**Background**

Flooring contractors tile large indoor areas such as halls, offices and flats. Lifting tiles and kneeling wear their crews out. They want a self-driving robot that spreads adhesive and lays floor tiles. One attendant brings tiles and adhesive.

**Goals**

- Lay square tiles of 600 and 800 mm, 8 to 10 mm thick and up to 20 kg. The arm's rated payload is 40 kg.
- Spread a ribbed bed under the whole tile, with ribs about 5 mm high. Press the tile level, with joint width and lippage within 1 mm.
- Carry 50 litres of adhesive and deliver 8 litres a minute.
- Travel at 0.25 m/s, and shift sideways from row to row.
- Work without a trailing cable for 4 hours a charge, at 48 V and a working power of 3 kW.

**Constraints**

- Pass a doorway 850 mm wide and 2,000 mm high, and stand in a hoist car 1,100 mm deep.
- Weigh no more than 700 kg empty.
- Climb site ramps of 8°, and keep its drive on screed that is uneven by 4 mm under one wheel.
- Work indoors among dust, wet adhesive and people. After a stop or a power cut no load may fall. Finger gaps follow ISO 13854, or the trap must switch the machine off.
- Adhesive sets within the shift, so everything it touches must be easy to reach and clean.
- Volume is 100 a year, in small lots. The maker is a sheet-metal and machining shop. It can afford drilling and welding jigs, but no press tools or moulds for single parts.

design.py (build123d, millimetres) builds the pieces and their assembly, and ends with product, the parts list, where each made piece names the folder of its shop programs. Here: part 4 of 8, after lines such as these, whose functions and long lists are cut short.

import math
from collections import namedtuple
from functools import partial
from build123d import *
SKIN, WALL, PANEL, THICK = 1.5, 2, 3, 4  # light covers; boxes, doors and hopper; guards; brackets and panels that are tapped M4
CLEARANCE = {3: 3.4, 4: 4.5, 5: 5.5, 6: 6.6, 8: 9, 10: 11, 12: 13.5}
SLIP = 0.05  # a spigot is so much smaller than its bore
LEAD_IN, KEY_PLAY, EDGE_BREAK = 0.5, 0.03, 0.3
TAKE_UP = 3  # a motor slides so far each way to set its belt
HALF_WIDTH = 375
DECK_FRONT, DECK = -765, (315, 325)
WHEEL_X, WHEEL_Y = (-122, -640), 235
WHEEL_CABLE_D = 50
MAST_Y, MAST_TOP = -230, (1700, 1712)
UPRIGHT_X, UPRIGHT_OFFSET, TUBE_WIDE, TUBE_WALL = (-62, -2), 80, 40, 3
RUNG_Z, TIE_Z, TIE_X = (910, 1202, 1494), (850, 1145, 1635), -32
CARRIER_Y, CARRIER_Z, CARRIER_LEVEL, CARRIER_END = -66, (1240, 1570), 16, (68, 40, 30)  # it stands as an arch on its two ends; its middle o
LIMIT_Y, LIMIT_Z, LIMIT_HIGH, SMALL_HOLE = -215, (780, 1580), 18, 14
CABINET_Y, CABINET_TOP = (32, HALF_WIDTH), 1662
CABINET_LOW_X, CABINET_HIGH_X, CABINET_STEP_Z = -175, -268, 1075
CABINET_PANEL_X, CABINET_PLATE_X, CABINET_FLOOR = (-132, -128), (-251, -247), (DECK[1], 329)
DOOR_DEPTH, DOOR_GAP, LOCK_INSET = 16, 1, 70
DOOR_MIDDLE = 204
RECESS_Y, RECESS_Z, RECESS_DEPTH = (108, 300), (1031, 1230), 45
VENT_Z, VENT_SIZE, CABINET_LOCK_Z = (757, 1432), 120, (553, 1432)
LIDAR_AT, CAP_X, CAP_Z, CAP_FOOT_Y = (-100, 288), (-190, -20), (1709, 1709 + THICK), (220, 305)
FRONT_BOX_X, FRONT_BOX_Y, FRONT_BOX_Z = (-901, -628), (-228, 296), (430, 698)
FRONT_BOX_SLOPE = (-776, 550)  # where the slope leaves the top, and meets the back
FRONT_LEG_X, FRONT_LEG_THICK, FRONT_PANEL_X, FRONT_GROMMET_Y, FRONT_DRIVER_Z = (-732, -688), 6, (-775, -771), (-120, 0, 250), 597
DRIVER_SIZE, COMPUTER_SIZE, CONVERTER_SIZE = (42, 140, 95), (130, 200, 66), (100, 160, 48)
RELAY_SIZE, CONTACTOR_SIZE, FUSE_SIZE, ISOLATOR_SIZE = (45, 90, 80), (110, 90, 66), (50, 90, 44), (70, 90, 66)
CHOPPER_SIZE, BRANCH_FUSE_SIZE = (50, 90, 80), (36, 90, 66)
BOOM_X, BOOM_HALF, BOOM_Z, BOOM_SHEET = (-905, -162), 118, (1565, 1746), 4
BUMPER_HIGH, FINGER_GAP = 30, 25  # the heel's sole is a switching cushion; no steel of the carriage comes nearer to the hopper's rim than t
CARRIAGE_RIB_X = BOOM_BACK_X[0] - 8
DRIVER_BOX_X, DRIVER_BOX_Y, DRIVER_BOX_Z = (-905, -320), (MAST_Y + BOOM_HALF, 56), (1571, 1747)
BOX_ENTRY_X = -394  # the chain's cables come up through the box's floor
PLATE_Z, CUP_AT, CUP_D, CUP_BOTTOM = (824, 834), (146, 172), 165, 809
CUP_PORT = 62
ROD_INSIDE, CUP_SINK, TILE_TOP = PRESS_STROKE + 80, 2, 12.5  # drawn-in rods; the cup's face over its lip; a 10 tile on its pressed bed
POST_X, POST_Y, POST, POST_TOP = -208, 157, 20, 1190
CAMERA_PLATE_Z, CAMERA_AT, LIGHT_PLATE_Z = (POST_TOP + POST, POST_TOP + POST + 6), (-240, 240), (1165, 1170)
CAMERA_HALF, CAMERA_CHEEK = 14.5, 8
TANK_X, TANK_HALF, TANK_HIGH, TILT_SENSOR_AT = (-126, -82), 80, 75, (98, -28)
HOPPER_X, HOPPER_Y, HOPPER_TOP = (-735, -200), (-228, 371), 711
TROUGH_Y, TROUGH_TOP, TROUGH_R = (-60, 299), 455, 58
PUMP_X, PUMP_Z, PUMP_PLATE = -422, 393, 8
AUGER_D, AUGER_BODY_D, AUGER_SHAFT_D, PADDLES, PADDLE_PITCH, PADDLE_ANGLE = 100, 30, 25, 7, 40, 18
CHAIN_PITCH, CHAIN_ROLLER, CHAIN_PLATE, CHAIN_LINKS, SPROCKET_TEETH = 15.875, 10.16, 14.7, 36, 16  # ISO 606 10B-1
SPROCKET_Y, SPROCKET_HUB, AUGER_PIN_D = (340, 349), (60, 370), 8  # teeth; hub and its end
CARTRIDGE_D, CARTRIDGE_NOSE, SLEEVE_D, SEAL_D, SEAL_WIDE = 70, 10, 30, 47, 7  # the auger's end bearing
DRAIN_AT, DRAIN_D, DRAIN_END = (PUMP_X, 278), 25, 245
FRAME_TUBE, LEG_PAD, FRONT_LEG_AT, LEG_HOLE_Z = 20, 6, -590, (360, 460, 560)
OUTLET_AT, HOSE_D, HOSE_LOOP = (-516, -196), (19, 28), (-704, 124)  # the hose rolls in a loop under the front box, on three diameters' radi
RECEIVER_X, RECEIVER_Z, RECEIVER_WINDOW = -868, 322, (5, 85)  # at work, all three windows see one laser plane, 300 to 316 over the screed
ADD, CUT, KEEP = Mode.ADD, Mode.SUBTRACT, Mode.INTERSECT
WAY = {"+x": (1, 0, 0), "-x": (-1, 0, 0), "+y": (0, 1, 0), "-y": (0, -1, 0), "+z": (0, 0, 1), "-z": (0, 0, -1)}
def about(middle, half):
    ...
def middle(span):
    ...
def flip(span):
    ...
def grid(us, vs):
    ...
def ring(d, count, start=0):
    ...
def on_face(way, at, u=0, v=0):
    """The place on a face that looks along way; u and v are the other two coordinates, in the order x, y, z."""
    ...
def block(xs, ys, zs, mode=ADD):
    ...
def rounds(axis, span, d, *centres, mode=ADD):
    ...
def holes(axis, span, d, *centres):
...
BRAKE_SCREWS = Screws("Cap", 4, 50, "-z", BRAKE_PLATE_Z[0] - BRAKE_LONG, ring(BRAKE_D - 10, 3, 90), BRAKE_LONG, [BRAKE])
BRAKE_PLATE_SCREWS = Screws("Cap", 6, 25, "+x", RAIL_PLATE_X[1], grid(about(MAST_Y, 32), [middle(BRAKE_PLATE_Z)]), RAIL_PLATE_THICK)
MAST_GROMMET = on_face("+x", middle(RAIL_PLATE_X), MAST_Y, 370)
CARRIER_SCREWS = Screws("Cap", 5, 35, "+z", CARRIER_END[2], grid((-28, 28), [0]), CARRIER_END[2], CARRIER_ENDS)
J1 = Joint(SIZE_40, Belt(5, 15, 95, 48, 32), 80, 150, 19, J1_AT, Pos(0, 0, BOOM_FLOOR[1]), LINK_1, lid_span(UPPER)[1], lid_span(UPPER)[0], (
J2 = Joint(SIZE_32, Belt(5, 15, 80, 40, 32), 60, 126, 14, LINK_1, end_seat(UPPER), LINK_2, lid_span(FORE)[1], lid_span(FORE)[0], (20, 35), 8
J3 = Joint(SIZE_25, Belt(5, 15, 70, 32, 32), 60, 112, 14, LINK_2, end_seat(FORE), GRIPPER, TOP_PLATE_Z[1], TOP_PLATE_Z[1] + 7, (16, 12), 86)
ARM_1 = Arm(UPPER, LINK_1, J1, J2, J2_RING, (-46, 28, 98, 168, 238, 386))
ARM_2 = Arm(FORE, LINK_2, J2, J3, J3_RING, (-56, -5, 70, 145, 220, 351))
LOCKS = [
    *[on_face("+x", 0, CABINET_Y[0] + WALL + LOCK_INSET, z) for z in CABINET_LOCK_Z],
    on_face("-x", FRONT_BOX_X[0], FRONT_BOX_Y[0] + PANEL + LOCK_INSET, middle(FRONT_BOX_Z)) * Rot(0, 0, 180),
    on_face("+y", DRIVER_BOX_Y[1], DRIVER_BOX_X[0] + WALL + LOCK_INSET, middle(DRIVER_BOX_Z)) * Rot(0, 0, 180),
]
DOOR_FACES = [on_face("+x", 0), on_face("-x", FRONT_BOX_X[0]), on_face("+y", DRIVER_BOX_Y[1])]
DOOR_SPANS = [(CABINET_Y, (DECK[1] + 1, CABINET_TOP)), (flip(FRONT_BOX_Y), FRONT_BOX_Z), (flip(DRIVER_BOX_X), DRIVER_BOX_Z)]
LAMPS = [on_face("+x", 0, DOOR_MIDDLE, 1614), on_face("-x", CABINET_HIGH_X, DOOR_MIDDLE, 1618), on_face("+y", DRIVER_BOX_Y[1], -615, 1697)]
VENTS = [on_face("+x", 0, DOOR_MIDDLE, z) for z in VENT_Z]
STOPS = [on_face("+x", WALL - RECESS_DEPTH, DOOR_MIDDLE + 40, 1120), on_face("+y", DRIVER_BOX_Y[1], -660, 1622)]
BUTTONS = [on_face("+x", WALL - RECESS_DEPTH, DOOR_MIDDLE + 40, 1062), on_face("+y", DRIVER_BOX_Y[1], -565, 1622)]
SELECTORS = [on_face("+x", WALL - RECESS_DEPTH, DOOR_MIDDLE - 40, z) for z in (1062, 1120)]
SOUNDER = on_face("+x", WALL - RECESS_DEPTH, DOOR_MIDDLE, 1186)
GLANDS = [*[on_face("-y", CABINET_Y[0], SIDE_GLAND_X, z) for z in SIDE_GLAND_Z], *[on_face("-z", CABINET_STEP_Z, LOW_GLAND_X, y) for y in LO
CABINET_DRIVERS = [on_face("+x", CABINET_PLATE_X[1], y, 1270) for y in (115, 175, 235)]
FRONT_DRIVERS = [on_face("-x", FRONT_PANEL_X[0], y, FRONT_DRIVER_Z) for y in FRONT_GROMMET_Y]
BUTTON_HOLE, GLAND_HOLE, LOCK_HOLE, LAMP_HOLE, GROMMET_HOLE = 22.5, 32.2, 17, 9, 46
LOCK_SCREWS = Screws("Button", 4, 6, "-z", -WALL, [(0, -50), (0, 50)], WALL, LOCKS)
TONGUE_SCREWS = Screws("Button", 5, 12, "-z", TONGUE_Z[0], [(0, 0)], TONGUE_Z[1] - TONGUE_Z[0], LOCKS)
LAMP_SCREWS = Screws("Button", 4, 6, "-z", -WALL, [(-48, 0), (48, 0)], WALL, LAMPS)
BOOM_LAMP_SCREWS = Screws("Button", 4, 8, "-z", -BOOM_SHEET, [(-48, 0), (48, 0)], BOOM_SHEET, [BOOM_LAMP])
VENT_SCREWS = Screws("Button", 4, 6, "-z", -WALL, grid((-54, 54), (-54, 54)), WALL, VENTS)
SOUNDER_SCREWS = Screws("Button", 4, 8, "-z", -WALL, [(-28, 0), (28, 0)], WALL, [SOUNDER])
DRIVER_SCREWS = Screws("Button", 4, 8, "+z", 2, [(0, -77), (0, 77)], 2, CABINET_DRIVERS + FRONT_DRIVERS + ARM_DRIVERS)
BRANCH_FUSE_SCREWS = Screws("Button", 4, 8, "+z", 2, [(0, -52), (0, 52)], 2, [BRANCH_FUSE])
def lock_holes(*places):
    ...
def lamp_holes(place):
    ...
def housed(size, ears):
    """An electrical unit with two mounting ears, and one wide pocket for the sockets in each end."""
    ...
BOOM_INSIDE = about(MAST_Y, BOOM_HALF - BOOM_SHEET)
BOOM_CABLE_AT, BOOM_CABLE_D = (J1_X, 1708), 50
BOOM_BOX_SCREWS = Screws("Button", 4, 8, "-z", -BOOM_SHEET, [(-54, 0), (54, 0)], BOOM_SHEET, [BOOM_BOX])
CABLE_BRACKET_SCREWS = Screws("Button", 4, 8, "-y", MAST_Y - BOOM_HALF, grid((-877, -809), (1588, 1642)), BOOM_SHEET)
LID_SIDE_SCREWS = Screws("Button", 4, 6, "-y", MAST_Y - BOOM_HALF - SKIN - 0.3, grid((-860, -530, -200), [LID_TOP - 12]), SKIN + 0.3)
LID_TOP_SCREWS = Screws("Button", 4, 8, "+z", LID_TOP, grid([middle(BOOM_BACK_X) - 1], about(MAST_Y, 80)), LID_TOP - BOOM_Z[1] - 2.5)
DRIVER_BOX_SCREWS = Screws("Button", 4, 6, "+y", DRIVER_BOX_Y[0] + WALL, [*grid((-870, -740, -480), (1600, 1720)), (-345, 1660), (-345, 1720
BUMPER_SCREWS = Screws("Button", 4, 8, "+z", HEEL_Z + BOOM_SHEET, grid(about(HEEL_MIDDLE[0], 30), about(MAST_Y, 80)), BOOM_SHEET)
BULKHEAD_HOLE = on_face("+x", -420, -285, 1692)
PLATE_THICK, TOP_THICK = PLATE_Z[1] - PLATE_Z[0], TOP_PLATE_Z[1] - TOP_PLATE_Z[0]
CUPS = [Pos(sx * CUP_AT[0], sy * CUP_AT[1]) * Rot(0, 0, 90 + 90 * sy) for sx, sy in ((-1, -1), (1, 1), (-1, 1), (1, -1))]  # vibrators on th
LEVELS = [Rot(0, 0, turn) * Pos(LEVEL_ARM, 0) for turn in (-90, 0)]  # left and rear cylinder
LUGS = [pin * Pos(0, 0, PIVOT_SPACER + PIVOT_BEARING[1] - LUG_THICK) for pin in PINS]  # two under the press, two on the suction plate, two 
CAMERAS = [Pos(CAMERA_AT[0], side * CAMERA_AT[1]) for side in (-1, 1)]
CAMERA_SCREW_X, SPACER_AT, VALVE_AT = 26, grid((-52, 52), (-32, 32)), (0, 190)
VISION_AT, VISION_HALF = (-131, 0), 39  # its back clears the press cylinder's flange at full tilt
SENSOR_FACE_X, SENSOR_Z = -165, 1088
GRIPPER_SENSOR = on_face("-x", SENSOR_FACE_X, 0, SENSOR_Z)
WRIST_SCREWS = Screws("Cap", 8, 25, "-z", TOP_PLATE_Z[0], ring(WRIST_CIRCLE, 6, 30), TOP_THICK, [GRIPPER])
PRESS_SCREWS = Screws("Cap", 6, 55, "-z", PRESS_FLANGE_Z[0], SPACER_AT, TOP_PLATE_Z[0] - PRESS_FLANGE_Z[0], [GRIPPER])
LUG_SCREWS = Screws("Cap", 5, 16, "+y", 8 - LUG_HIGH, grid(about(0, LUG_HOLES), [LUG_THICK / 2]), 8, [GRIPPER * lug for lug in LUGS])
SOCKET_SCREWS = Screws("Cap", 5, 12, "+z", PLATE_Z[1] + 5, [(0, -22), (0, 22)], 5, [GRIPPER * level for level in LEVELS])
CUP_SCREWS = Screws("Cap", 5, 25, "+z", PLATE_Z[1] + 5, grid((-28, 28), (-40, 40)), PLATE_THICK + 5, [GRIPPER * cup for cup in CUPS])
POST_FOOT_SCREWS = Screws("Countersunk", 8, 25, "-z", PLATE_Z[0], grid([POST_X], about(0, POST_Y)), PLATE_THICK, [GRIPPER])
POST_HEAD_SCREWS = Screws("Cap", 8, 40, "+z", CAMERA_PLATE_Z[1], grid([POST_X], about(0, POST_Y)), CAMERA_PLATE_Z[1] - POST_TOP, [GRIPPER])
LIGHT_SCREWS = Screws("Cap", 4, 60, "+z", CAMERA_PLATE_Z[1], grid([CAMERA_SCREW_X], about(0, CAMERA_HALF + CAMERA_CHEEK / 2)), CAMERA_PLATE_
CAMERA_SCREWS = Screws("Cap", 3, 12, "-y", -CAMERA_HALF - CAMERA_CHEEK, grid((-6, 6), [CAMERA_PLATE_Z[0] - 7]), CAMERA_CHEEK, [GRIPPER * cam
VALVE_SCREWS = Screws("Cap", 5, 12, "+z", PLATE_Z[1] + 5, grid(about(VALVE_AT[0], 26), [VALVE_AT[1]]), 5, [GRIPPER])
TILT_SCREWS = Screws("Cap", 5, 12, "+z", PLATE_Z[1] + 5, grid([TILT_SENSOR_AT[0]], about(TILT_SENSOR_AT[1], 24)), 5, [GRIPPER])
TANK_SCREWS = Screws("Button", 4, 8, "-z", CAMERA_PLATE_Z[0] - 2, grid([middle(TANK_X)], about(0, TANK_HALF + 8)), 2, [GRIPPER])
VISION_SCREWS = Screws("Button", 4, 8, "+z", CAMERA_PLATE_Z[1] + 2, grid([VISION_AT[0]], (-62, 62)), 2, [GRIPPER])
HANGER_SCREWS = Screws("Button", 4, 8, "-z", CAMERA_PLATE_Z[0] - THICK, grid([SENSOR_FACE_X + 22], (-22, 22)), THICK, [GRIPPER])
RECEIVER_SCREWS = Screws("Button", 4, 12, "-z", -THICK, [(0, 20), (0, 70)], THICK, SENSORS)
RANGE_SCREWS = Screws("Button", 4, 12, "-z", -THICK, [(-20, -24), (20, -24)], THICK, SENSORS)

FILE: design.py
def make_suction_plate():
    quarter = [(186, 62, 30), (238, 112, 50), (238, 264, 85), (92, 264, 60), (52, 226, 30)]
    half = quarter + [(-x, y, r) for x, y, r in quarter[::-1]]
    with BuildPart() as plate:
        prism("z", PLATE_Z, half + [(-x, -y, r) for x, y, r in half])
        prism("z", PLATE_Z, rectangle((POST_X, SENSOR_FACE_X - 5), (-30, 30), 8), CUT)  # the range sensor looks through here
        slots("z", PLATE_Z, 110, 50, (-115, 0), turn=90)
        slots("z", PLATE_Z, 100, 44, (0, 95))
        holes("z", PLATE_Z, 15, *[tuple((cup * Pos(0, CUP_PORT)).position)[:2] for cup in CUPS])
        CUP_SCREWS.clear(*CUPS)
        POST_FOOT_SCREWS.cut([(18, 0), (9, -4.5), (9, -PLATE_THICK)], [])
        LUG_SCREWS.through(PLATE_THICK, *LUGS[2:4])
        SOCKET_SCREWS.through(PLATE_THICK, *LEVELS)
        for pattern in (VALVE_SCREWS, TILT_SCREWS):
            pattern.through(PLATE_THICK)
    return plate.part


def make_suction_cup():
    with BuildPart() as cup:
        turned([(0, PLATE_Z[0]), (CUP_D - 8, PLATE_Z[0]), (CUP_D - 8, CUP_BOTTOM + 7), (CUP_D, CUP_BOTTOM + 2), (CUP_D, CUP_BOTTOM), (CUP_D - 12, CUP_BOTTOM), (CUP_D - 24, CUP_BOTTOM + CUP_SINK), (0, CUP_BOTTOM + CUP_SINK)])
        rounds("z", (PLATE_Z[0], PLATE_Z[1] + 8), 13, (0, CUP_PORT))  # G1/4 push-in port
        holes("z", (CUP_BOTTOM, PLATE_Z[1] + 8), 6.2, (0, CUP_PORT))
        CUP_SCREWS.through(12)
    return cup.part


def corner_foot():
    prism("z", (PLATE_Z[1], PLATE_Z[1] + 5), rectangle((-36, 36), (-47, 47), 5))
    CUP_SCREWS.clear()


def make_vibrator():
    axis = PLATE_Z[1] + 29
    with BuildPart() as vibrator:
        corner_foot()
        for ys in ((-30, -16), (16, 30)):
            prism("y", ys, [(-30, PLATE_Z[1] + 5), (30, PLATE_Z[1] + 5), (30, axis + 27, 12), (-30, axis + 27, 12)])  # clamps
        rounds("y", (-34, 34), 44, (0, axis))
        rounds("y", (-52, 50), 28, (0, axis))  # caps over the weights
    return vibrator.part


def make_vacuum_pump():
    with BuildPart() as pump:
        corner_foot()
        prism("z", (PLATE_Z[1] + 5, PLATE_Z[1] + 62), rectangle((-36, 44), (-33, 33), 2))
    return pump.part


def make_vacuum_valve():
    x, y = VALVE_AT
    with BuildPart() as valve:
        prism("z", (PLATE_Z[1], PLATE_Z[1] + 5), rectangle(about(x, 34), about(y, 16), 4))
        block(about(x, 16), about(y, 14), (PLATE_Z[1] + 5, PLATE_Z[1] + 55))
        prism("z", (PLATE_Z[1] + 55, PLATE_Z[1] + 104), rectangle(about(x, 20), about(y, 17), 4))  # coil and vacuum switch
        VALVE_SCREWS.clear()
    return valve.part


def make_vacuum_tank():
    top = CAMERA_PLATE_Z[0]
    with BuildPart() as tank:
        prism("y", about(0, TANK_HALF), rectangle(TANK_X, (top - TANK_HIGH, top), 8))
        prism("z", (top - 2, top), rectangle(about(middle(TANK_X), 10), about(0, TANK_HALF + 15), 3))
        TANK_SCREWS.clear()
    return tank.part


def make_tilt_sensor():
    x, y = TILT_SENSOR_AT
    with BuildPart() as sensor:
        prism("z", (PLATE_Z[1], PLATE_Z[1] + 5), rectangle(about(x, 14), about(y, 31), 4))
        prism("z", (PLATE_Z[1], PLATE_Z[1] + 28), rectangle(about(x, 20), about(y, 17), 3))
        TILT_SCREWS.clear()
    return sensor.part


def make_camera_post():
    with BuildPart() as post:
        block(about(POST_X, POST / 2), about(POST_Y, POST / 2), (PLATE_Z[1], POST_TOP))
        POST_FOOT_SCREWS.blind()
        POST_HEAD_SCREWS.blind()
    return post.part


def make_camera_bar():
    with BuildPart() as bar:
        block(about(POST_X, POST / 2), about(0, POST_Y + POST / 2), (POST_TOP, CAMERA_PLATE_Z[0]))
        POST_HEAD_SCREWS.clear()
    return bar.part


def make_camera_plate():
    x, y = CAMERA_AT
    half = [(POST_X - 14, 150, 20), (x - 26, y - 40, 15), (x - 26, y + 28, 8), (x + 62, y + 28, 8), (x + 90, 180, 30), (-50, 180, 8), (-50, 140, 8), (-82, 100, 20)]
    with BuildPart() as plate:
        prism("z", CAMERA_PLATE_Z, half + [(u, -v, r) for u, v, r in half[::-1]])
        for side in (-1, 1):
            prism("z", CAMERA_PLATE_Z, rectangle(about(x, CAMERA_HALF + 1.5), about(side * y, CAMERA_HALF + 1.5), 2), CUT)
            slots("z", CAMERA_PLATE_Z, 70, 40, (-150, side * 118))
        POST_HEAD_SCREWS.clear()
        LIGHT_SCREWS.clear(*CAMERAS)
        for pattern in (VISION_SCREWS, HANGER_SCREWS, TANK_SCREWS):
            pattern.through(CAMERA_PLATE_Z[1] - CAMERA_PLATE_Z[0])
    return plate.part


def make_camera_cheek():
    low, top = LIGHT_PLATE_Z[1], CAMERA_PLATE_Z[0]
    with BuildPart() as cheek:
        prism("y", about(0, CAMERA_CHEEK / 2), [(-14, top), (-14, top - 14, 3), (16, top - 14, 5), (16, low), (36, low), (36, top - 22, 25), (60, top - 6), (60, top)])
        holes("z", (low, top), CLEARANCE[LIGHT_SCREWS.d], (CAMERA_SCREW_X, 0))
        CAMERA_SCREWS.clear(Pos(0, CAMERA_HALF + CAMERA_CHEEK / 2))
    return cheek.part


def make_light_plate():
    with BuildPart() as plate:
        prism("z", LIGHT_PLATE_Z, rectangle((-48, 52), (-46, 46), 22))
        holes("z", LIGHT_PLATE_Z, 38)
        LIGHT_SCREWS.clear()
    return plate.part


def make_ring_light():
    with BuildPart() as light:
        turned([(40, LIGHT_PLATE_Z[0]), (84, LIGHT_PLATE_Z[0]), (84, LIGHT_PLATE_Z[0] - 13, 1), (74, LIGHT_PLATE_Z[0] - 13), (40, LIGHT_PLATE_Z[0] - 12)])
        prism("z", (LIGHT_PLATE_Z[0] - 10, LIGHT_PLATE_Z[0]), rectangle((-58, -38), (-5, 5), 2))  # dimmer
        LIGHT_SCREWS.through(11)
    return light.part


def make_camera():
    with BuildPart() as camera:
        prism("z", (1193, 1228), rectangle(about(0, CAMERA_HALF), about(0, CAMERA_HALF), 2))
        rounds("z", (1171, 1193), 28)  # lens
        rounds("z", (1228, 1238), 12)  # plug
        CAMERA_SCREWS.through(5)
    return camera.part


def make_vision_box():
    top = CAMERA_PLATE_Z[1]
    with BuildPart() as box:
        prism("z", (top, top + 48), rectangle(about(VISION_AT[0], VISION_HALF), (-54, 54), 3))
        prism("z", (top, top + 2), rectangle(about(VISION_AT[0], 20), (-70, 70), 3))
        VISION_SCREWS.clear()
    return box.part


def make_sensor_hanger():
    with BuildPart() as hanger:
        folded("y", (-32, 32), [(SENSOR_FACE_X + 34, CAMERA_PLATE_Z[0]), (SENSOR_FACE_X, CAMERA_PLATE_Z[0]), (SENSOR_FACE_X, SENSOR_Z - 40)], THICK)
        HANGER_SCREWS.clear()
        for pattern in (RECEIVER_SCREWS, RANGE_SCREWS):
            pattern.clear(GRIPPER_SENSOR)
    return hanger.part


def make_laser_receiver():
    with BuildPart() as receiver:
        prism("y", (1, 90), rectangle((-20, 20), (0, 38), 4))
        for x in (-20, 20):
            block(about(x, 1), RECEIVER_WINDOW, (15, 23), CUT)
        RECEIVER_SCREWS.blind()
    return receiver.part


def make_range_sensor():
    with BuildPart() as sensor:
        prism("y", (-48, -2), rectangle((-34, 34), (0, 36), 6))
        holes("y", (-48, -46), 14, (-14, 18), (14, 18))  # lenses
        RANGE_SCREWS.blind()
    return sensor.part


# ================================================================ cabinet
CABINET_MOUTH, CABINET_INSIDE = -DOOR_DEPTH - DOOR_GAP, (CABINET_Y[0] + WALL, CABINET_Y[1] - WALL)
COMPUTER, BOARD = on_face("+x", CABINET_PLATE_X[1], 130, 1510), on_face("+x", CABINET_PLATE_X[1] + 10, 285, 1510)
CONVERTER, SAFETY_RELAY, CONTACTOR, FUSE, ISOLATOR, CHOPPER = (on_face("+x", CABINET_PANEL_X[1], y, z) for y, z in ((150, 920), (320, 920), (245, 740), (245, 600), (245, 470), (310, 600)))
BOARD_SIZE, BOARD_THICK = (100, 80), 1.6
SOCKET_Y, SUPPLY_X, CAN_X, DOOR_X, LAMP_X, LEAD_PITCH = -34, -36, (-26, -15), -5, 36, 5  # JST XH sockets along the board's lower edge
BOARD_HOLES = grid(about(0, BOARD_SIZE[0] / 2 - 5), about(0, BOARD_SIZE[1] / 2 - 5))
GROMMETS = [on_face("-y", CABINET_Y[0] + WALL / 2, -72, 400), *[on_face("+x", FRONT_BOX_X[1] - WALL / 2, y, 478) for y in FRONT_GROMMET_Y],
            on_face("-z", DRIVER_BOX_Z[0] + WALL / 2, BOX_ENTRY_X, CARRIER_Y), on_face("-y", CABINET_Y[0] + WALL / 2, -96, 460)]
PANEL_GROMMET, BOOM_GROMMET = on_face("-x", middle(CABINET_PANEL_X), 245, 358), on_face("+y", middle((BOOM_INSIDE[1], DRIVER_BOX_Y[0] + WALL)), *BOOM_CABLE_AT)
DECK_GROMMETS = [on_face("+z", middle(DECK), *spot) for spot in (*DECK_CABLE_AT, (WHEEL_X[1], WHEEL_Y))] + [MAST_GROMMET]
SMALL_GROMMETS = [*[on_face("+z", z + side * (TUBE_WIDE - TUBE_WALL) / 2, *LIMIT_LEAD) for z in RUNG_Z for side in (-1, 1)], on_face("+z", CABINET_TOP - WALL / 2, *LIDAR_AT), BULKHEAD_HOLE]

CABINET_SCREWS = Screws("Cap", 8, 16, "+z", CABINET_FLOOR[1], grid((-105, -42), (70, 305)), CABINET_FLOOR[1] - CABINET_FLOOR[0])
CAP_SCREWS = Screws("Button", 4, 6, "-z", CABINET_TOP - WALL, grid((-165, -105, -45), [CABINET_Y[0] + 22]), WALL)
LIDAR_SCREWS = Screws("Button", 4, 12, "+z", CAP_Z[1], [(LIDAR_AT[0] + u, LIDAR_AT[1] + v) for u, v in ring(60, 3)], CAP_Z[1] - CAP_Z[0])
SADDLES = [on_face("+x", CABINET_HIGH_X + WALL, CABINET_INSIDE[1] - 12, z) for z in (1122, 1365, 1608)]
SADDLE_SCREWS = Screws("Button", 4, 6, "-z", -WALL, [(0, 0)], WALL, SADDLES)
COMPUTER_SCREWS = Screws("Button", 4, 8, "+z", 2, [(0, -107), (0, 107)], 2, [COMPUTER])
CONVERTER_SCREWS = Screws("Button", 4, 6, "+z", 2, [(0, -87), (0, 87)], 2, [CONVERTER])
SWITCHGEAR_SCREWS = Screws("Button", 4, 6, "+z", 2, [(0, -52), (0, 52)], 2, [SAFETY_RELAY, CONTACTOR, FUSE, ISOLATOR, CHOPPER])
BOARD_SCREWS = Screws("Cap", 3, 6, "+z", BOARD_THICK, BOARD_HOLES, BOARD_THICK, [BOARD])


def cabinet_side(ys):
    prism("y", ys, [(CABINET_MOUTH, DECK[1]), (CABINET_MOUTH, CABINET_TOP), (CABINET_HIGH_X, CABINET_TOP, 2 * WALL), (CABINET_HIGH_X, CABINET_STEP_Z, 2 * WALL), (CABINET_LOW_X, CABINET_STEP_Z, 3), (CABINET_LOW_X, DECK[1])])


def make_cabinet_left():
    with BuildPart() as side:
        cabinet_side((CABINET_Y[0], CABINET_INSIDE[0]))
        bored_at(GLANDS[:4], GLAND_HOLE, WALL)
        bored_at([GROMMETS[k] * Pos(0, 0, WALL) for k in (0, 5)], GROMMET_HOLE, 2 * WALL)
        TIE_SCREWS.clear()
    return side.part


def make_cabinet_right():
    with BuildPart() as side:
        cabinet_side((CABINET_INSIDE[1], CABINET_Y[1]))
    return side.part


def make_cabinet_hood():
    with BuildPart() as hood:
        folded("y", CABINET_INSIDE, [(CABINET_MOUTH, CABINET_TOP), (CABINET_HIGH_X, CABINET_TOP), (CABINET_HIGH_X, CABINET_STEP_Z), (CABINET_PANEL_X[0], CABINET_STEP_Z)], WALL)
        bored_at(GLANDS[4:8], GLAND_HOLE, WALL)
        holes("z", (CABINET_TOP - WALL, CABINET_TOP), SMALL_HOLE, LIDAR_AT)
        lamp_holes(LAMPS[1])
        SADDLE_SCREWS.clear(*SADDLES)
        CAP_SCREWS.clear()
    return hood.part


def make_cabinet_panel():
    with BuildPart() as panel:
        block(CABINET_PANEL_X, CABINET_INSIDE, (DECK[1], CABINET_STEP_Z + WALL))
        bored_at([PANEL_GROMMET * Pos(0, 0, THICK)], GROMMET_HOLE, 2 * THICK)
        for pattern in (CONVERTER_SCREWS, SWITCHGEAR_SCREWS):
            pattern.through(THICK, *pattern.frames)
    return panel.part


def make_mounting_plate():
    with BuildPart() as plate:
        block(CABINET_PLATE_X, CABINET_INSIDE, (CABINET_STEP_Z + 90, CABINET_TOP - 30))
        prism("x", CABINET_PLATE_X, rectangle(about(DOOR_MIDDLE, 70), (1585, CABINET_TOP), 8), CUT)
        DRIVER_SCREWS.through(THICK, *CABINET_DRIVERS)
        COMPUTER_SCREWS.through(THICK, COMPUTER)
        bored_at([BOARD * Pos(u, v, -10) for u, v in BOARD_HOLES], BOARD_SCREWS.d, THICK)
    return plate.part


def make_cabinet_floor():
    with BuildPart() as floor:
        block((CABINET_PANEL_X[1], CABINET_MOUTH), CABINET_INSIDE, CABINET_FLOOR)
        CABINET_SCREWS.clear()
    return floor.part


def make_cabinet_tab():
    with BuildPart() as tab:
        prism("z", about(563, 5), [(-WALL, -7, 3), (-WALL, 24, 3), (CABINET_MOUTH - 4, 24), (CABINET_MOUTH - 4, CABINET_Y[0]), (-45, CABINET_Y[0]), (-22, -7, 5)])
        REAR_COVER_HIGH.blind()
    return tab.part


def make_cabinet_door():
    with BuildPart() as door:
        pan(*DOOR_SPANS[0], DOOR_DEPTH, WALL, DOOR_FACES[0])
        prism("x", (-WALL, 0), rectangle((RECESS_Y[0] + WALL, RECESS_Y[1] - WALL), (RECESS_Z[0] + WALL, RECESS_Z[1] - WALL), 3), CUT)
        for z in VENT_Z:
            prism("x", (-WALL, 0), rectangle(about(DOOR_MIDDLE, 46.5), about(z, 46.5), 6), CUT)
        VENT_SCREWS.clear(*VENTS)
        lock_holes(*LOCKS[:2])
        lamp_holes(LAMPS[0])
    return door.part

def make_control_recess():  # its corners are welded shut
    with BuildPart() as recess:
        pan(flip(RECESS_Y), RECESS_Z, RECESS_DEPTH - WALL, WALL, on_face("-x", -RECESS_DEPTH))
        bored_at([STOPS[0], BUTTONS[0], *SELECTORS], BUTTON_HOLE, WALL)
        bored_at([SOUNDER], LAMP_HOLE, WALL)
        SOUNDER_SCREWS.clear(SOUNDER)
    return recess.part


def make_lidar_cap():
    left, right = CABINET_Y
    with BuildPart() as cap:
        folded("x", CAP_X, [(right - 3, CAP_Z[1]), (left, CAP_Z[1]), (left, CABINET_TOP), (left + 34, CABINET_TOP)], THICK)
        for y in CAP_FOOT_Y:
            folded("y", about(y, 10), [(CAP_X[0], CAP_Z[1]), (CAP_X[0] - 12, CAP_Z[1]), (CAP_X[0] - 12, CABINET_TOP)], THICK)
        CAP_SCREWS.through(THICK)
        LIDAR_SCREWS.clear()
    return cap.part


def make_lidar():
    with BuildPart() as lidar:
        with Locations((*LIDAR_AT, 0)):
            with Locations((0, 0, CAP_Z[0] - 6)):
                Cylinder(46, 12)
            with Locations((0, 0, CAP_Z[0] - 28)):
                Cone(35, 44, 32)  # window
        LIDAR_SCREWS.blind()
    return lidar.part


def make_computer():
    return housed(COMPUTER_SIZE, COMPUTER_SCREWS)


def make_converter():
    return housed(CONVERTER_SIZE, CONVERTER_SCREWS)


def make_safety_relay():
    return housed(RELAY_SIZE, SWITCHGEAR_SCREWS)


def make_contactor():
    return housed(CONTACTOR_SIZE, SWITCHGEAR_SCREWS)


def make_brake_chopper():
    return housed(CHOPPER_SIZE, SWITCHGEAR_SCREWS)


def make_fuse_holder():
    return housed(FUSE_SIZE, SWITCHGEAR_SCREWS)


def make_isolator():
    deep = ISOLATOR_SIZE[2]
    with BuildPart() as isolator:
        add(housed(ISOLATOR_SIZE, SWITCHGEAR_SCREWS))
        rounds("z", (deep, deep + 8), 56)
        prism("z", (deep + 8, deep + 28), rectangle((-7, 7), (-26, 26), 4))
        holes("x", (-7, 7), 8, (14, deep + 18))  # for a padlock
    return isolator.part


def make_interface_board():
    with BuildPart() as board:
        prism("z", (0, BOARD_THICK), rectangle(about(0, BOARD_SIZE[0] / 2), about(0, BOARD_SIZE[1] / 2), 2))
        holes("z", (0, BOARD_THICK), 3.2, *BOARD_HOLES)
    return board.part


def make_cable_saddle():
    with BuildPart() as saddle:
        prism("z", (0, 10), rectangle((-7, 7), (-7, 7), 2))
        block((-7, 7), (-3, 3), (6, 8), CUT)
        SADDLE_SCREWS.through(6)
    return saddle.part


def make_standoff():
    with BuildPart() as standoff:
        prism("z", (-10, 0), ring(6.3, 6))
        rounds("z", (-16, -10), 3)
        holes("z", (-6, 0), 3)
    return standoff.part


def grommet(hole, wall, lip=3):
    bore, flange, half = hole - 2 * lip, hole + 2 * lip + 2, wall / 2
    with BuildPart() as rubber:
        turned([(bore, -half - lip), (flange, -half - lip, lip / 3), (flange, -half), (hole, -half), (hole, half), (flange, half), (flange, half + lip, lip / 3), (bore, half + lip)])
    return rubber.part


def make_grommet():
    with BuildPart() as entry:
        add(grommet(GROMMET_HOLE, WALL))
        rounds("z", about(0, 0.5), GROMMET_HOLE - 2)  # the membrane grips each cable that is pushed through it
    return entry.part


def make_panel_grommet():
    return grommet(GROMMET_HOLE, THICK)


def make_boom_grommet():
    return grommet(BOOM_CABLE_D, BOOM_SHEET + WALL)


def make_deck_grommet():
    return grommet(WHEEL_CABLE_D, DECK[1] - DECK[0])


def make_small_grommet():
    return grommet(SMALL_HOLE, THICK, 1.5)


# ================================================================ front box
FRONT_MOUTH, FRONT_INSIDE = FRONT_BOX_X[0] + DOOR_DEPTH + DOOR_GAP, (FRONT_BOX_Y[0] + PANEL, FRONT_BOX_Y[1] - PANEL)
FRONT_LINE = [(FRONT_MOUTH, FRONT_BOX_Z[0]), (FRONT_BOX_X[1], FRONT_BOX_Z[0]), (FRONT_BOX_X[1], FRONT_BOX_SLOPE[1]), (FRONT_BOX_SLOPE[0], FRONT_BOX_Z[1]), (FRONT_MOUTH, FRONT_BOX_Z[1])]
FRONT_LEGS = [Pos(0, FRONT_BOX_Y[0]), Pos(0, FRONT_BOX_Y[1] - FRONT_LEG_THICK)]
FRONT_BOX_SCREWS = Screws("Button", 6, 16, "+z", DECK[1] + FRONT_LEG_THICK, grid(about(middle(FRONT_LEG_X), 12), [24]), FRONT_LEG_THICK, FRONT_LEGS)
SIDE_SENSOR = on_face("-y", FRONT_BOX_Y[0], -806, 677)
SIDE_SENSOR_SCREWS = Screws("Button", 4, 8, "-z", -PANEL, [(-16, 0), (16, 0)], PANEL, [SIDE_SENSOR])


def front_box_side(y):
    prism("y", (y, y + PANEL), FRONT_LINE[:1] + faces_of(FRONT_LINE[1:], WALL)[0])


def make_front_box_leg():
    with BuildPart() as leg:
        folded("x", FRONT_LEG_X, [(0, FRONT_BOX_Z[0]), (0, DECK[1]), (38, DECK[1])], FRONT_LEG_THICK)
        FRONT_BOX_SCREWS.clear()
    return leg.part


def make_front_box_left():
    with BuildPart() as side:
        front_box_side(FRONT_BOX_Y[0])
        SIDE_SENSOR_SCREWS.clear(SIDE_SENSOR)
        bored_at([SIDE_SENSOR], LAMP_HOLE, PANEL)
    return side.part


def make_front_box_right():
    with BuildPart() as side:
        front_box_side(FRONT_INSIDE[1])
    return side.part


def make_front_box_shell():
    with BuildPart() as shell:
        folded("y", FRONT_INSIDE, FRONT_LINE[1:], WALL)
        bored_at([place * Pos(0, 0, WALL) for place in GROMMETS[1:4]], GROMMET_HOLE, 2 * WALL)
    return shell.part


def make_front_box_floor():
    with BuildPart() as floor:
        block((FRONT_MOUTH, FRONT_BOX_X[1] - WALL), FRONT_INSIDE, (FRONT_BOX_Z[0], FRONT_BOX_Z[0] + WALL))
    return floor.part


def make_front_box_panel():
    with BuildPart() as panel:
        block(FRONT_PANEL_X, FRONT_INSIDE, (512, 686))
        DRIVER_SCREWS.through(THICK, *FRONT_DRIVERS)
    return panel.part


def make_front_box_door():
    with BuildPart() as door:
        pan(*DOOR_SPANS[1], DOOR_DEPTH, WALL, DOOR_FACES[1])
        lock_holes(LOCKS[2])
    return door.part


def make_wall_sensor():
    with BuildPart() as sensor:
        prism("z", (0, 78), rectangle((-28, 28), (-20, 20), 2))
        block((6, 20), (-10, 8), (76, 78), CUT)  # window
        SIDE_SENSOR_SCREWS.blind()
    return sensor.part


# ================================================================ hopper and pump
TROUGH_LEAN = math.radians(35)


def trough_front(z):
    """The outside of the trough's leaning wall."""
    return PUMP_X - TROUGH_R / math.cos(TROUGH_LEAN) - (z - PUMP_Z) * math.tan(TROUGH_LEAN)


TROUGH_BACK = PUMP_X + TROUGH_R
TROUGH_APEX = PUMP_Z - (TROUGH_R + TROUGH_R / math.cos(TROUGH_LEAN)) / math.tan(TROUGH_LEAN)
HOPPER_LINE = [(HOPPER_X[0], HOPPER_TOP), (HOPPER_X[0], 680), (trough_front(555), 555), (TROUGH_BACK, TROUGH_APEX, TROUGH_R - WALL), (TROUGH_BACK, 476), (HOPPER_X[1], 575), (HOPPER_X[1], HOPPER_TOP)]
PUMP = Plane((PUMP_X, 0, PUMP_Z), x_dir=WAY["+x"], z_dir=WAY["+y"]).location  # z runs along the auger, +x toward its motor
SPROCKET_R, CHAIN_CENTRES = CHAIN_PITCH / 2 / math.sin(math.pi / SPROCKET_TEETH), (CHAIN_LINKS - SPROCKET_TEETH) / 2 * CHAIN_PITCH
SPROCKET_LONG = SPROCKET_HUB[1] - SPROCKET_Y[0]
PUMP_STAGE = PUMP * Pos(0, 0, SPROCKET_Y[0])
SPROCKETS = [PUMP_STAGE, PUMP_STAGE * Pos(CHAIN_CENTRES, 0)]
PUMP_MOTOR = PUMP * Pos(CHAIN_CENTRES, 0, TROUGH_Y[1] + PUMP_PLATE)
DRIVE_PLATE_Y, STATOR_PLATE_Y = (TROUGH_Y[1], TROUGH_Y[1] + PUMP_PLATE), (TROUGH_Y[0] - PUMP_PLATE, TROUGH_Y[0])
AUGER_Y, AUGER_PIN_Y, STATOR_END = (-10, SPROCKET_HUB[1]), 2, -270
AUGER_BODY_Y = (AUGER_PIN_Y + 13, DRIVE_PLATE_Y[0] - CARTRIDGE_NOSE - 1)  # the far shoulder hands the pump's thrust, 1.5 kN at 12 bar, to the bearing's sleeve
AUGER_SEALS = [PUMP * Pos(0, 0, y) for y in (DRIVE_PLATE_Y[0] - CARTRIDGE_NOSE, DRIVE_PLATE_Y[1] - SEAL_WIDE)]
AUGER_RACE_D, AUGER_RACE_Y, AUGER_RACE_WIDE = 34, DRIVE_PLATE_Y[1] + 7, 20
PORT_Y = STATOR_END + 26
PRESSURE_SWITCH = on_face("+z", PUMP_Z + 19, OUTLET_AT[0], PORT_Y)
PADDLE_PLACES = [PUMP * Pos(0, 0, k * PADDLE_PITCH + 34) * Rot(0, 0, 180 * k) * Rot(0, PADDLE_ANGLE, 0) for k in range(PADDLES)]
RIM_Z = (HOPPER_TOP - FRAME_TUBE, HOPPER_TOP)
RIM_X = (HOPPER_X[0] - FRAME_TUBE / 2, HOPPER_X[1] + FRAME_TUBE / 2)
RIM_HALF = HOPPER_Y[1] - 1
RIM_NOTCH_X, RIM_NOTCH_Y, RIM_STUB_X = CARRIAGE_RIB_X - FINGER_GAP, MAST_Y + BOOM_HALF + FINGER_GAP + 2, RIM_X[1] - FRAME_TUBE  # the rim steps forward where the carriage passes it
RIM_PLUGS = [on_face(way, y, x, middle(RIM_Z)) for way, y, x in (("-y", -RIM_HALF, RIM_X[0]), ("+y", RIM_HALF, RIM_X[0]), ("-y", RIM_NOTCH_Y, RIM_X[1]), ("+y", RIM_HALF, RIM_X[1]), ("-y", -RIM_HALF, RIM_STUB_X))]
LEG_Y, LEG_BOTTOM = 356, DECK[1] + LEG_PAD
LEGS = [Pos(x, side * LEG_Y) * Rot(0, 0, 90 + 90 * side) for x, side in ((RIM_STUB_X, -1), (RIM_X[1], 1), (FRONT_LEG_AT, -1), (FRONT_LEG_AT, 1))]

LEG_SCREWS = Screws("Cap", 6, 16, "+z", LEG_BOTTOM, [(0, 24), (0, 42)], LEG_PAD, LEGS)
STATOR_SCREWS = Screws("Cap", 8, 20, "-z", STATOR_PLATE_Y[0] - 12, grid((-50, 50), (-50, 50)), 12, [PUMP])
AUGER_BEARING_SCREWS = Screws("Cap", 8, 20, "+z", DRIVE_PLATE_Y[1] + 12, ring(90, 4, 45), 12, [PUMP])
PUMP_MOTOR_SCREWS = Screws("Cap", 6, 20, "+z", PUMP_PLATE, ring(PUMP_SERVO.circle, 4, 45), PUMP_PLATE, [PUMP_MOTOR])
MOTOR_PLATE_SCREWS = Screws("Cap", 6, 16, "+z", PUMP_PLATE, grid((-34, 34), (-47, 47)), PUMP_PLATE, [PUMP_MOTOR])
GRILLE_Z, GRILLE_SLOT, GRILLE_PITCH, GRILLE_TABS = (590, 595), 20, 28, [Pos(HOPPER_X[1] - WALL, y) for y in (-60, 290)]  # no finger reaches the auger, 147 below
GRILLE_SCREWS = Screws("Button", 5, 12, "+z", GRILLE_Z[1], [(-18, 0)], GRILLE_Z[1] - GRILLE_Z[0], GRILLE_TABS)
STATOR_SEAL, SEAL_GROOVE = (110, 3), (4, 2.3)  # O-ring bore and cord; width and depth
CARTRIDGE_SEAL, CARTRIDGE_GROOVE = (72, 2), (2.7, 1.5)
SET_LEVEL = SPROCKET_LONG - 9
PUMP_SETS = Screws("Set", 5, 8, "+x", AUGER_SHAFT_D / 2 + KEY[AUGER_SHAFT_D][1] + 8, [(0, SET_LEVEL)], 0, SPROCKETS)
CHAIN_GUARD_SCREWS = Screws("Button", 4, 8, "+y", HALF_WIDTH, grid((-460, -340, -218), [303]), WALL)


def make_hopper_shell():
    front = trough_front(TROUGH_TOP)
    square = (front + 10 * math.cos(TROUGH_LEAN), TROUGH_TOP + 10 * math.sin(TROUGH_LEAN))
    with BuildPart() as shell:
        folded("y", HOPPER_Y, HOPPER_LINE, WALL)
        for ys in ((HOPPER_Y[0], TROUGH_Y[0]), (TROUGH_Y[1], HOPPER_Y[1])):  # the trough is shorter than the funnel
            prism("y", ys, [(front, TROUGH_TOP), square, (PUMP_X, TROUGH_TOP), (TROUGH_BACK + 5, TROUGH_TOP), (TROUGH_BACK + 5, DECK[1]), (front - 5, DECK[1])], CUT)
        holes("z", (DECK[1], PUMP_Z), DRAIN_D, DRAIN_AT)
    return shell.part


def funnel(face):
    """The outline of the funnel above the trough, along the shell's outer (0) or inner (1) face."""
    line = faces_of(HOPPER_LINE, WALL)[face]
    return [*line[:3], (trough_front(TROUGH_TOP) + face * WALL / math.cos(TROUGH_LEAN), TROUGH_TOP, 0), (TROUGH_BACK - face * WALL, TROUGH_TOP, 0), *line[4:]]


def make_hopper_end():
    with BuildPart() as end:
        prism("y", (HOPPER_Y[1], HOPPER_Y[1] + WALL), funnel(0))
    return end.part


BAFFLE_FOOT = (middle(STATOR_PLATE_Y) + 2, TROUGH_TOP)
BAFFLE_SLOPE = math.atan2(HOPPER_TOP - TROUGH_TOP, BAFFLE_FOOT[0] - HOPPER_Y[0] - 2)
BAFFLE = Plane((0, *BAFFLE_FOOT), x_dir=WAY["-x"], z_dir=(0, math.sin(BAFFLE_SLOPE), math.cos(BAFFLE_SLOPE))).location


def make_hopper_slope():
    with BuildPart() as slope:
        prism("z", (0, WALL), [(-x, (min(z, HOPPER_TOP - 2) - TROUGH_TOP) / math.sin(BAFFLE_SLOPE), 6 * (0 < k < 7 and k not in (3, 4, 5))) for k, (x, z, _) in enumerate(funnel(1))])
    return slope.part


def make_hopper_shelf():
    with BuildPart() as shelf:
        block((trough_front(TROUGH_TOP) - 3, TROUGH_BACK + 3), (TROUGH_Y[1], HOPPER_Y[1] + WALL), (TROUGH_TOP - WALL, TROUGH_TOP))
    return shelf.part


def make_hopper_grille():
    (x0, z0, _), (x1, z1, _) = funnel(1)[1:3]
    front, rear = x0 + (x1 - x0) * (GRILLE_Z[0] - z0) / (z1 - z0), HOPPER_X[1] - 2 * WALL
    ys = (BAFFLE_FOOT[0] - (GRILLE_Z[0] - TROUGH_TOP) / math.tan(BAFFLE_SLOPE) + 2 * WALL, HOPPER_Y[1] - WALL)
    long, count = (rear - front - 56) / 2, int((ys[1] - ys[0] - 16) // GRILLE_PITCH)
    with BuildPart() as grille:
        prism("z", GRILLE_Z, rectangle((front, rear), ys, 5))
        slots("z", GRILLE_Z, long, GRILLE_SLOT, *grid((front + 14 + long / 2, rear - 30 - long / 2), [middle(ys) + (k - (count - 1) / 2) * GRILLE_PITCH for k in range(count)]))
        GRILLE_SCREWS.clear(*GRILLE_TABS)
    return grille.part


def make_grille_tab():
    zs = (GRILLE_Z[0] - LEG_PAD, GRILLE_Z[0])
    with BuildPart() as tab:
        prism("z", zs, [(0, -20), (0, 20), (-28, 20, 6), (-28, -20, 6)])
        GRILLE_SCREWS.through(LEG_PAD)
    return tab.part


def trough_plate(ys, rear, top):
    knee = PUMP_Z - 14
    prism("y", ys, [(trough_front(top) - 5, top), (trough_front(knee) - 5, knee, 5), (trough_front(knee) - 5, DECK[1]), (rear, DECK[1]), (rear, top, 5)])


def make_drive_plate():
    with BuildPart() as plate:
        trough_plate(DRIVE_PLATE_Y, PUMP_X + CHAIN_CENTRES + 57, TROUGH_TOP - WALL)
        holes("y", DRIVE_PLATE_Y, CARTRIDGE_D, (PUMP_X, PUMP_Z))
        slots("y", DRIVE_PLATE_Y, PUMP_SERVO.flange + 2 + 2 * TAKE_UP, PUMP_SERVO.flange + 2, (PUMP_X + CHAIN_CENTRES, PUMP_Z))
        AUGER_BEARING_SCREWS.through(PUMP_PLATE, PUMP)
        MOTOR_PLATE_SCREWS.through(PUMP_PLATE, PUMP_MOTOR)
    return plate.part


def make_pump_motor_plate():
    with BuildPart() as plate:
        prism("z", (0, PUMP_PLATE), rectangle((-50, 50), (-59, 59), 8))
        holes("z", (0, PUMP_PLATE), PUMP_SERVO.pilot)
        PUMP_MOTOR_SCREWS.clear()
        MOTOR_PLATE_SCREWS.slotted()
    return plate.part


def make_stator_plate():
    with BuildPart() as plate:
        trough_plate(STATOR_PLATE_Y, TROUGH_BACK - WALL, TROUGH_TOP)
        block((PUMP_X, TROUGH_BACK + 6), STATOR_PLATE_Y, (DECK[1], TROUGH_TOP))
        holes("y", STATOR_PLATE_Y, AUGER_D + 6, (PUMP_X, PUMP_Z))
        STATOR_SCREWS.through(PUMP_PLATE, PUMP)
    return plate.part


def frame_tube(axis, span, centre=(0, 0)):
    with BuildPart() as length:
        tube(axis, span, centre, FRAME_TUBE, FRAME_TUBE, WALL)
    return length.part


def make_rim_rail():
    return frame_tube("y", about(0, RIM_HALF), (0, middle(RIM_Z)))


def make_rear_rim_rail():
    return frame_tube("y", (RIM_NOTCH_Y, RIM_HALF), (RIM_X[1], middle(RIM_Z)))


def make_rim_stub():
    return frame_tube("y", (-RIM_HALF, HOPPER_Y[0] - FRAME_TUBE), (RIM_STUB_X, middle(RIM_Z)))


def make_rim_strap():
    (under, top), left, step, end = RIM_Z, -LEG_Y - FRAME_TUBE / 2, RIM_NOTCH_Y - 15, RIM_NOTCH_Y + 60
    with BuildPart() as strap:
        prism("x", (HOPPER_X[1], RIM_NOTCH_X), [(left, top, 3), (left, under - 30, 3), (end, under - 30, 3), (end, under), (step, under), (step, top, 3)])
    return strap.part


def make_rim_plug():
    with BuildPart() as plug:
        prism("z", (0, 2), rectangle(about(0, FRAME_TUBE / 2), about(0, FRAME_TUBE / 2), 2 * WALL))
        rib = FRAME_TUBE / 2 - WALL + 0.05
        prism("z", (-10, 0), rectangle(about(0, rib), about(0, rib), WALL))
    return plug.part


def make_rim_bar():
    return frame_tube("x", HOPPER_X, (HOPPER_Y[0] - FRAME_TUBE / 2, middle(RIM_Z)))


def make_rim_tie():
    return frame_tube("x", (HOPPER_X[0] - FRAME_TUBE, RIM_STUB_X - FRAME_TUBE / 2), (-LEG_Y, RIM_Z[0] - FRAME_TUBE / 2))


def make_rear_leg():
    with BuildPart() as leg:
        tube("z", (LEG_BOTTOM, RIM_Z[0]), (0, 0), FRAME_TUBE, FRAME_TUBE, WALL)
        holes("y", about(0, FRAME_TUBE / 2), CLEARANCE[4], *grid([0], LEG_HOLE_Z))
    return leg.part


def make_left_leg():
    return frame_tube("z", (LEG_BOTTOM, RIM_Z[0] - FRAME_TUBE))


RIGHT_LEG_TOP = PUMP_Z + (trough_front(PUMP_Z) - FRONT_LEG_AT) / math.tan(TROUGH_LEAN)


def make_right_leg():
    with BuildPart() as leg:
        tube("z", (LEG_BOTTOM, RIGHT_LEG_TOP + 20), (0, 0), FRAME_TUBE, FRAME_TUBE, WALL)
        split(bisect_by=Plane((0, 0, RIGHT_LEG_TOP), z_dir=(-math.cos(TROUGH_LEAN), 0, math.sin(TROUGH_LEAN))), keep=Keep.BOTTOM)
    return leg.part


def make_leg_pad():
    with BuildPart() as pad:
        prism("z", (DECK[1], LEG_BOTTOM), rectangle((-12, 12), (-10.5, 52), 3))
        holes("z", (DECK[1], LEG_BOTTOM), 7)  # vent
        LEG_SCREWS.clear()
    return pad.part


AUGER_KEY_Z, KEY_SEAT = (AUGER_Y[1] - 29.5, AUGER_Y[1] - 1.5), 4

def make_auger_shaft():
    r, (near, far) = AUGER_SHAFT_D / 2, AUGER_BODY_Y
    with BuildPart() as shaft:
        turned([(0, AUGER_Y[0]), (AUGER_SHAFT_D, AUGER_Y[0], LEAD_IN), (AUGER_SHAFT_D, near), (AUGER_BODY_D, near), (AUGER_BODY_D, far), (AUGER_SHAFT_D, far), (AUGER_SHAFT_D, AUGER_Y[1], LEAD_IN), (0, AUGER_Y[1])])
        slots("x", (r - KEY_SEAT, r + 1), AUGER_KEY_Z[1] - AUGER_KEY_Z[0], KEY[AUGER_SHAFT_D][0], (0, middle(AUGER_KEY_Z)), turn=90)
        holes("x", about(0, r), AUGER_PIN_D, (0, AUGER_PIN_Y))
    return shaft.part


def make_auger_key():
    r, (wide, high) = AUGER_SHAFT_D / 2, KEY[AUGER_SHAFT_D]
    with BuildPart() as key:
        slots("x", (r - KEY_SEAT, r + high), AUGER_KEY_Z[1] - AUGER_KEY_Z[0], wide, (0, middle(AUGER_KEY_Z)), turn=90, mode=ADD)
    return key.part


def make_auger_pin():
    with BuildPart() as pin:
        turned([(4.5, 0), (AUGER_PIN_D, 0, 0.8), (AUGER_PIN_D, 40, 0.8), (4.5, 40)])
    return pin.part


def make_auger_paddle():
    zs = about(0, PANEL / 2)
    with BuildPart() as paddle:
        rounds("z", zs, AUGER_D)
        block(about(0, AUGER_D), (3, AUGER_D), zs, KEEP)
        holes("z", zs, AUGER_BODY_D + 5, (0, -2.4))
    return paddle.part


def make_pump_stator():
    face, port, (x, mouth) = STATOR_PLATE_Y[0], PORT_Y, (OUTLET_AT[0] - PUMP_X, OUTLET_AT[1])
    inside, outside, floor = STATOR_SEAL[0], STATOR_SEAL[0] + 2 * SEAL_GROOVE[0], face - SEAL_GROOVE[1]
    with BuildPart() as stator:
        prism("z", (face - 12, face), rectangle((-61, 61), (-61, 61), 10))
        turned([(0, face), (96, face), (96, face - 40), (84, face - 46), (84, STATOR_END + 46), (70, STATOR_END + 40), (70, STATOR_END, 4), (0, STATOR_END)])
        rounds("x", (x, 0), 34, (0, port))  # outlet, elbow and hose coupling
        prism("z", about(port, 19), rectangle(about(x, 19), (-19, 19), 4))
        rounds("z", (port, mouth), 36, (x, 0))
        turned([(0, face), (84, face), (40.2, face - 36), (40.2, STATOR_END + 8), (0, STATOR_END + 8)], CUT)
        turned([(inside, face), (inside, floor), (outside, floor), (outside, face)], CUT)
        holes("x", (x, 0), 24, (0, port))
        holes("z", (port - 14, mouth), HOSE_D[1], (x, 0))
        holes("y", (-19, 0), 12, (x, port))  # for the pressure switch
        STATOR_SCREWS.clear()
    return stator.part


def o_ring(bore, cord):
    with BuildPart() as seal:
        Torus((bore + cord) / 2, cord / 2)
    return seal.part


def make_stator_seal():
    return o_ring(*STATOR_SEAL)


def make_cartridge_seal():
    return o_ring(*CARTRIDGE_SEAL)


def make_pressure_switch():
    with BuildPart() as switch:
        turned([(0, -6), (12, -6), (12, 0), (22, 0), (22, 44, 2), (0, 44)])
        prism("z", (0, 12), ring(27.7, 6))
    return switch.part


def make_drain_pipe():
    return washer(DRAIN_D - 2 * WALL, DRAIN_D, (DRAIN_END, PUMP_Z - TROUGH_R + WALL))


def make_drain_cap():
    low, top = DRAIN_END - 4, DRAIN_END + 24
    with BuildPart() as cap:
        turned([(0, low), (DRAIN_D + 8, low, 2), (DRAIN_D + 8, top - 16), (DRAIN_D + 10, top - 16), (DRAIN_D + 10, top - 4), (DRAIN_D + 8, top - 4), (DRAIN_D + 8, top), (DRAIN_D, top), (DRAIN_D, DRAIN_END), (0, DRAIN_END)])
    return cap.part


def make_pump_rotor():  # its helix and the pin joints in their boots are left off
    end = AUGER_Y[0]
    with BuildPart() as rotor:
        turned([(0, STATOR_END + 46), (40, STATOR_END + 46, 2), (40, -112), (22, -104), (22, end - 36), (40, end - 28), (40, AUGER_PIN_Y + 12), (AUGER_SHAFT_D + SLIP, AUGER_PIN_Y + 12), (AUGER_SHAFT_D + SLIP, end), (0, end)])
        holes("x", (-21, 21), AUGER_PIN_D, (0, AUGER_PIN_Y))
    return rotor.part


def make_auger_seal():
    with BuildPart() as seal:
        turned([(SLEEVE_D, 0), (SLEEVE_D + 4, 0), (SLEEVE_D + 4, 4), (SEAL_D - 3, 4), (SEAL_D - 3, 0), (SEAL_D, 0), (SEAL_D, SEAL_WIDE, LEAD_IN), (SLEEVE_D + 2, SEAL_WIDE), (SLEEVE_D, 3)])
    return seal.part


def auger_track(play):
    return [(d, AUGER_RACE_Y + z) for d, z in ball_track(AUGER_RACE_D, AUGER_RACE_WIDE, play)]


def make_auger_bearing():  # two seals with grease between them, then a gap that drains to the outside, then the bearing
    nose, face, (bore, cord), (wide, deep) = DRIVE_PLATE_Y[0] - CARTRIDGE_NOSE, DRIVE_PLATE_Y[1], CARTRIDGE_SEAL, CARTRIDGE_GROOVE
    play, end = 0.06, AUGER_RACE_Y + AUGER_RACE_WIDE
    with BuildPart() as housing:
        turned([(SEAL_D, nose, LEAD_IN), (CARTRIDGE_D - SLIP, nose, 1), (CARTRIDGE_D - SLIP, face), (bore, face), (bore, face + deep), (bore + 2 * wide, face + deep), (bore + 2 * wide, face), (112, face), (112, face + 12, 1),
                (64, face + 12), (64, end, 2), (AUGER_RACE_D + play, end), *auger_track(play)[::-1], (AUGER_RACE_D + play, AUGER_RACE_Y), (SEAL_D - 4, AUGER_RACE_Y), (SEAL_D - 4, face), (SEAL_D, face)])
        holes("y", (0, 56), 4, (0, face + 4.5))  # drain
        AUGER_BEARING_SCREWS.clear()
    return housing.part


def make_auger_bearing_ring():  # with the hardened sleeve that the seals run on; it lies between the shaft's shoulder and the sprocket
    shoulder = AUGER_BODY_Y[1]
    with BuildPart() as sleeve:
        turned([(AUGER_SHAFT_D, shoulder, LEAD_IN), (SLEEVE_D, shoulder, LEAD_IN), (SLEEVE_D, AUGER_RACE_Y), (AUGER_RACE_D, AUGER_RACE_Y), *auger_track(0), (AUGER_RACE_D, SPROCKET_Y[0]), (AUGER_SHAFT_D, SPROCKET_Y[0])])
    return sleeve.part


def make_pump_motor():
    return servo_case(PUMP_SERVO, PUMP_MOTOR_SCREWS)
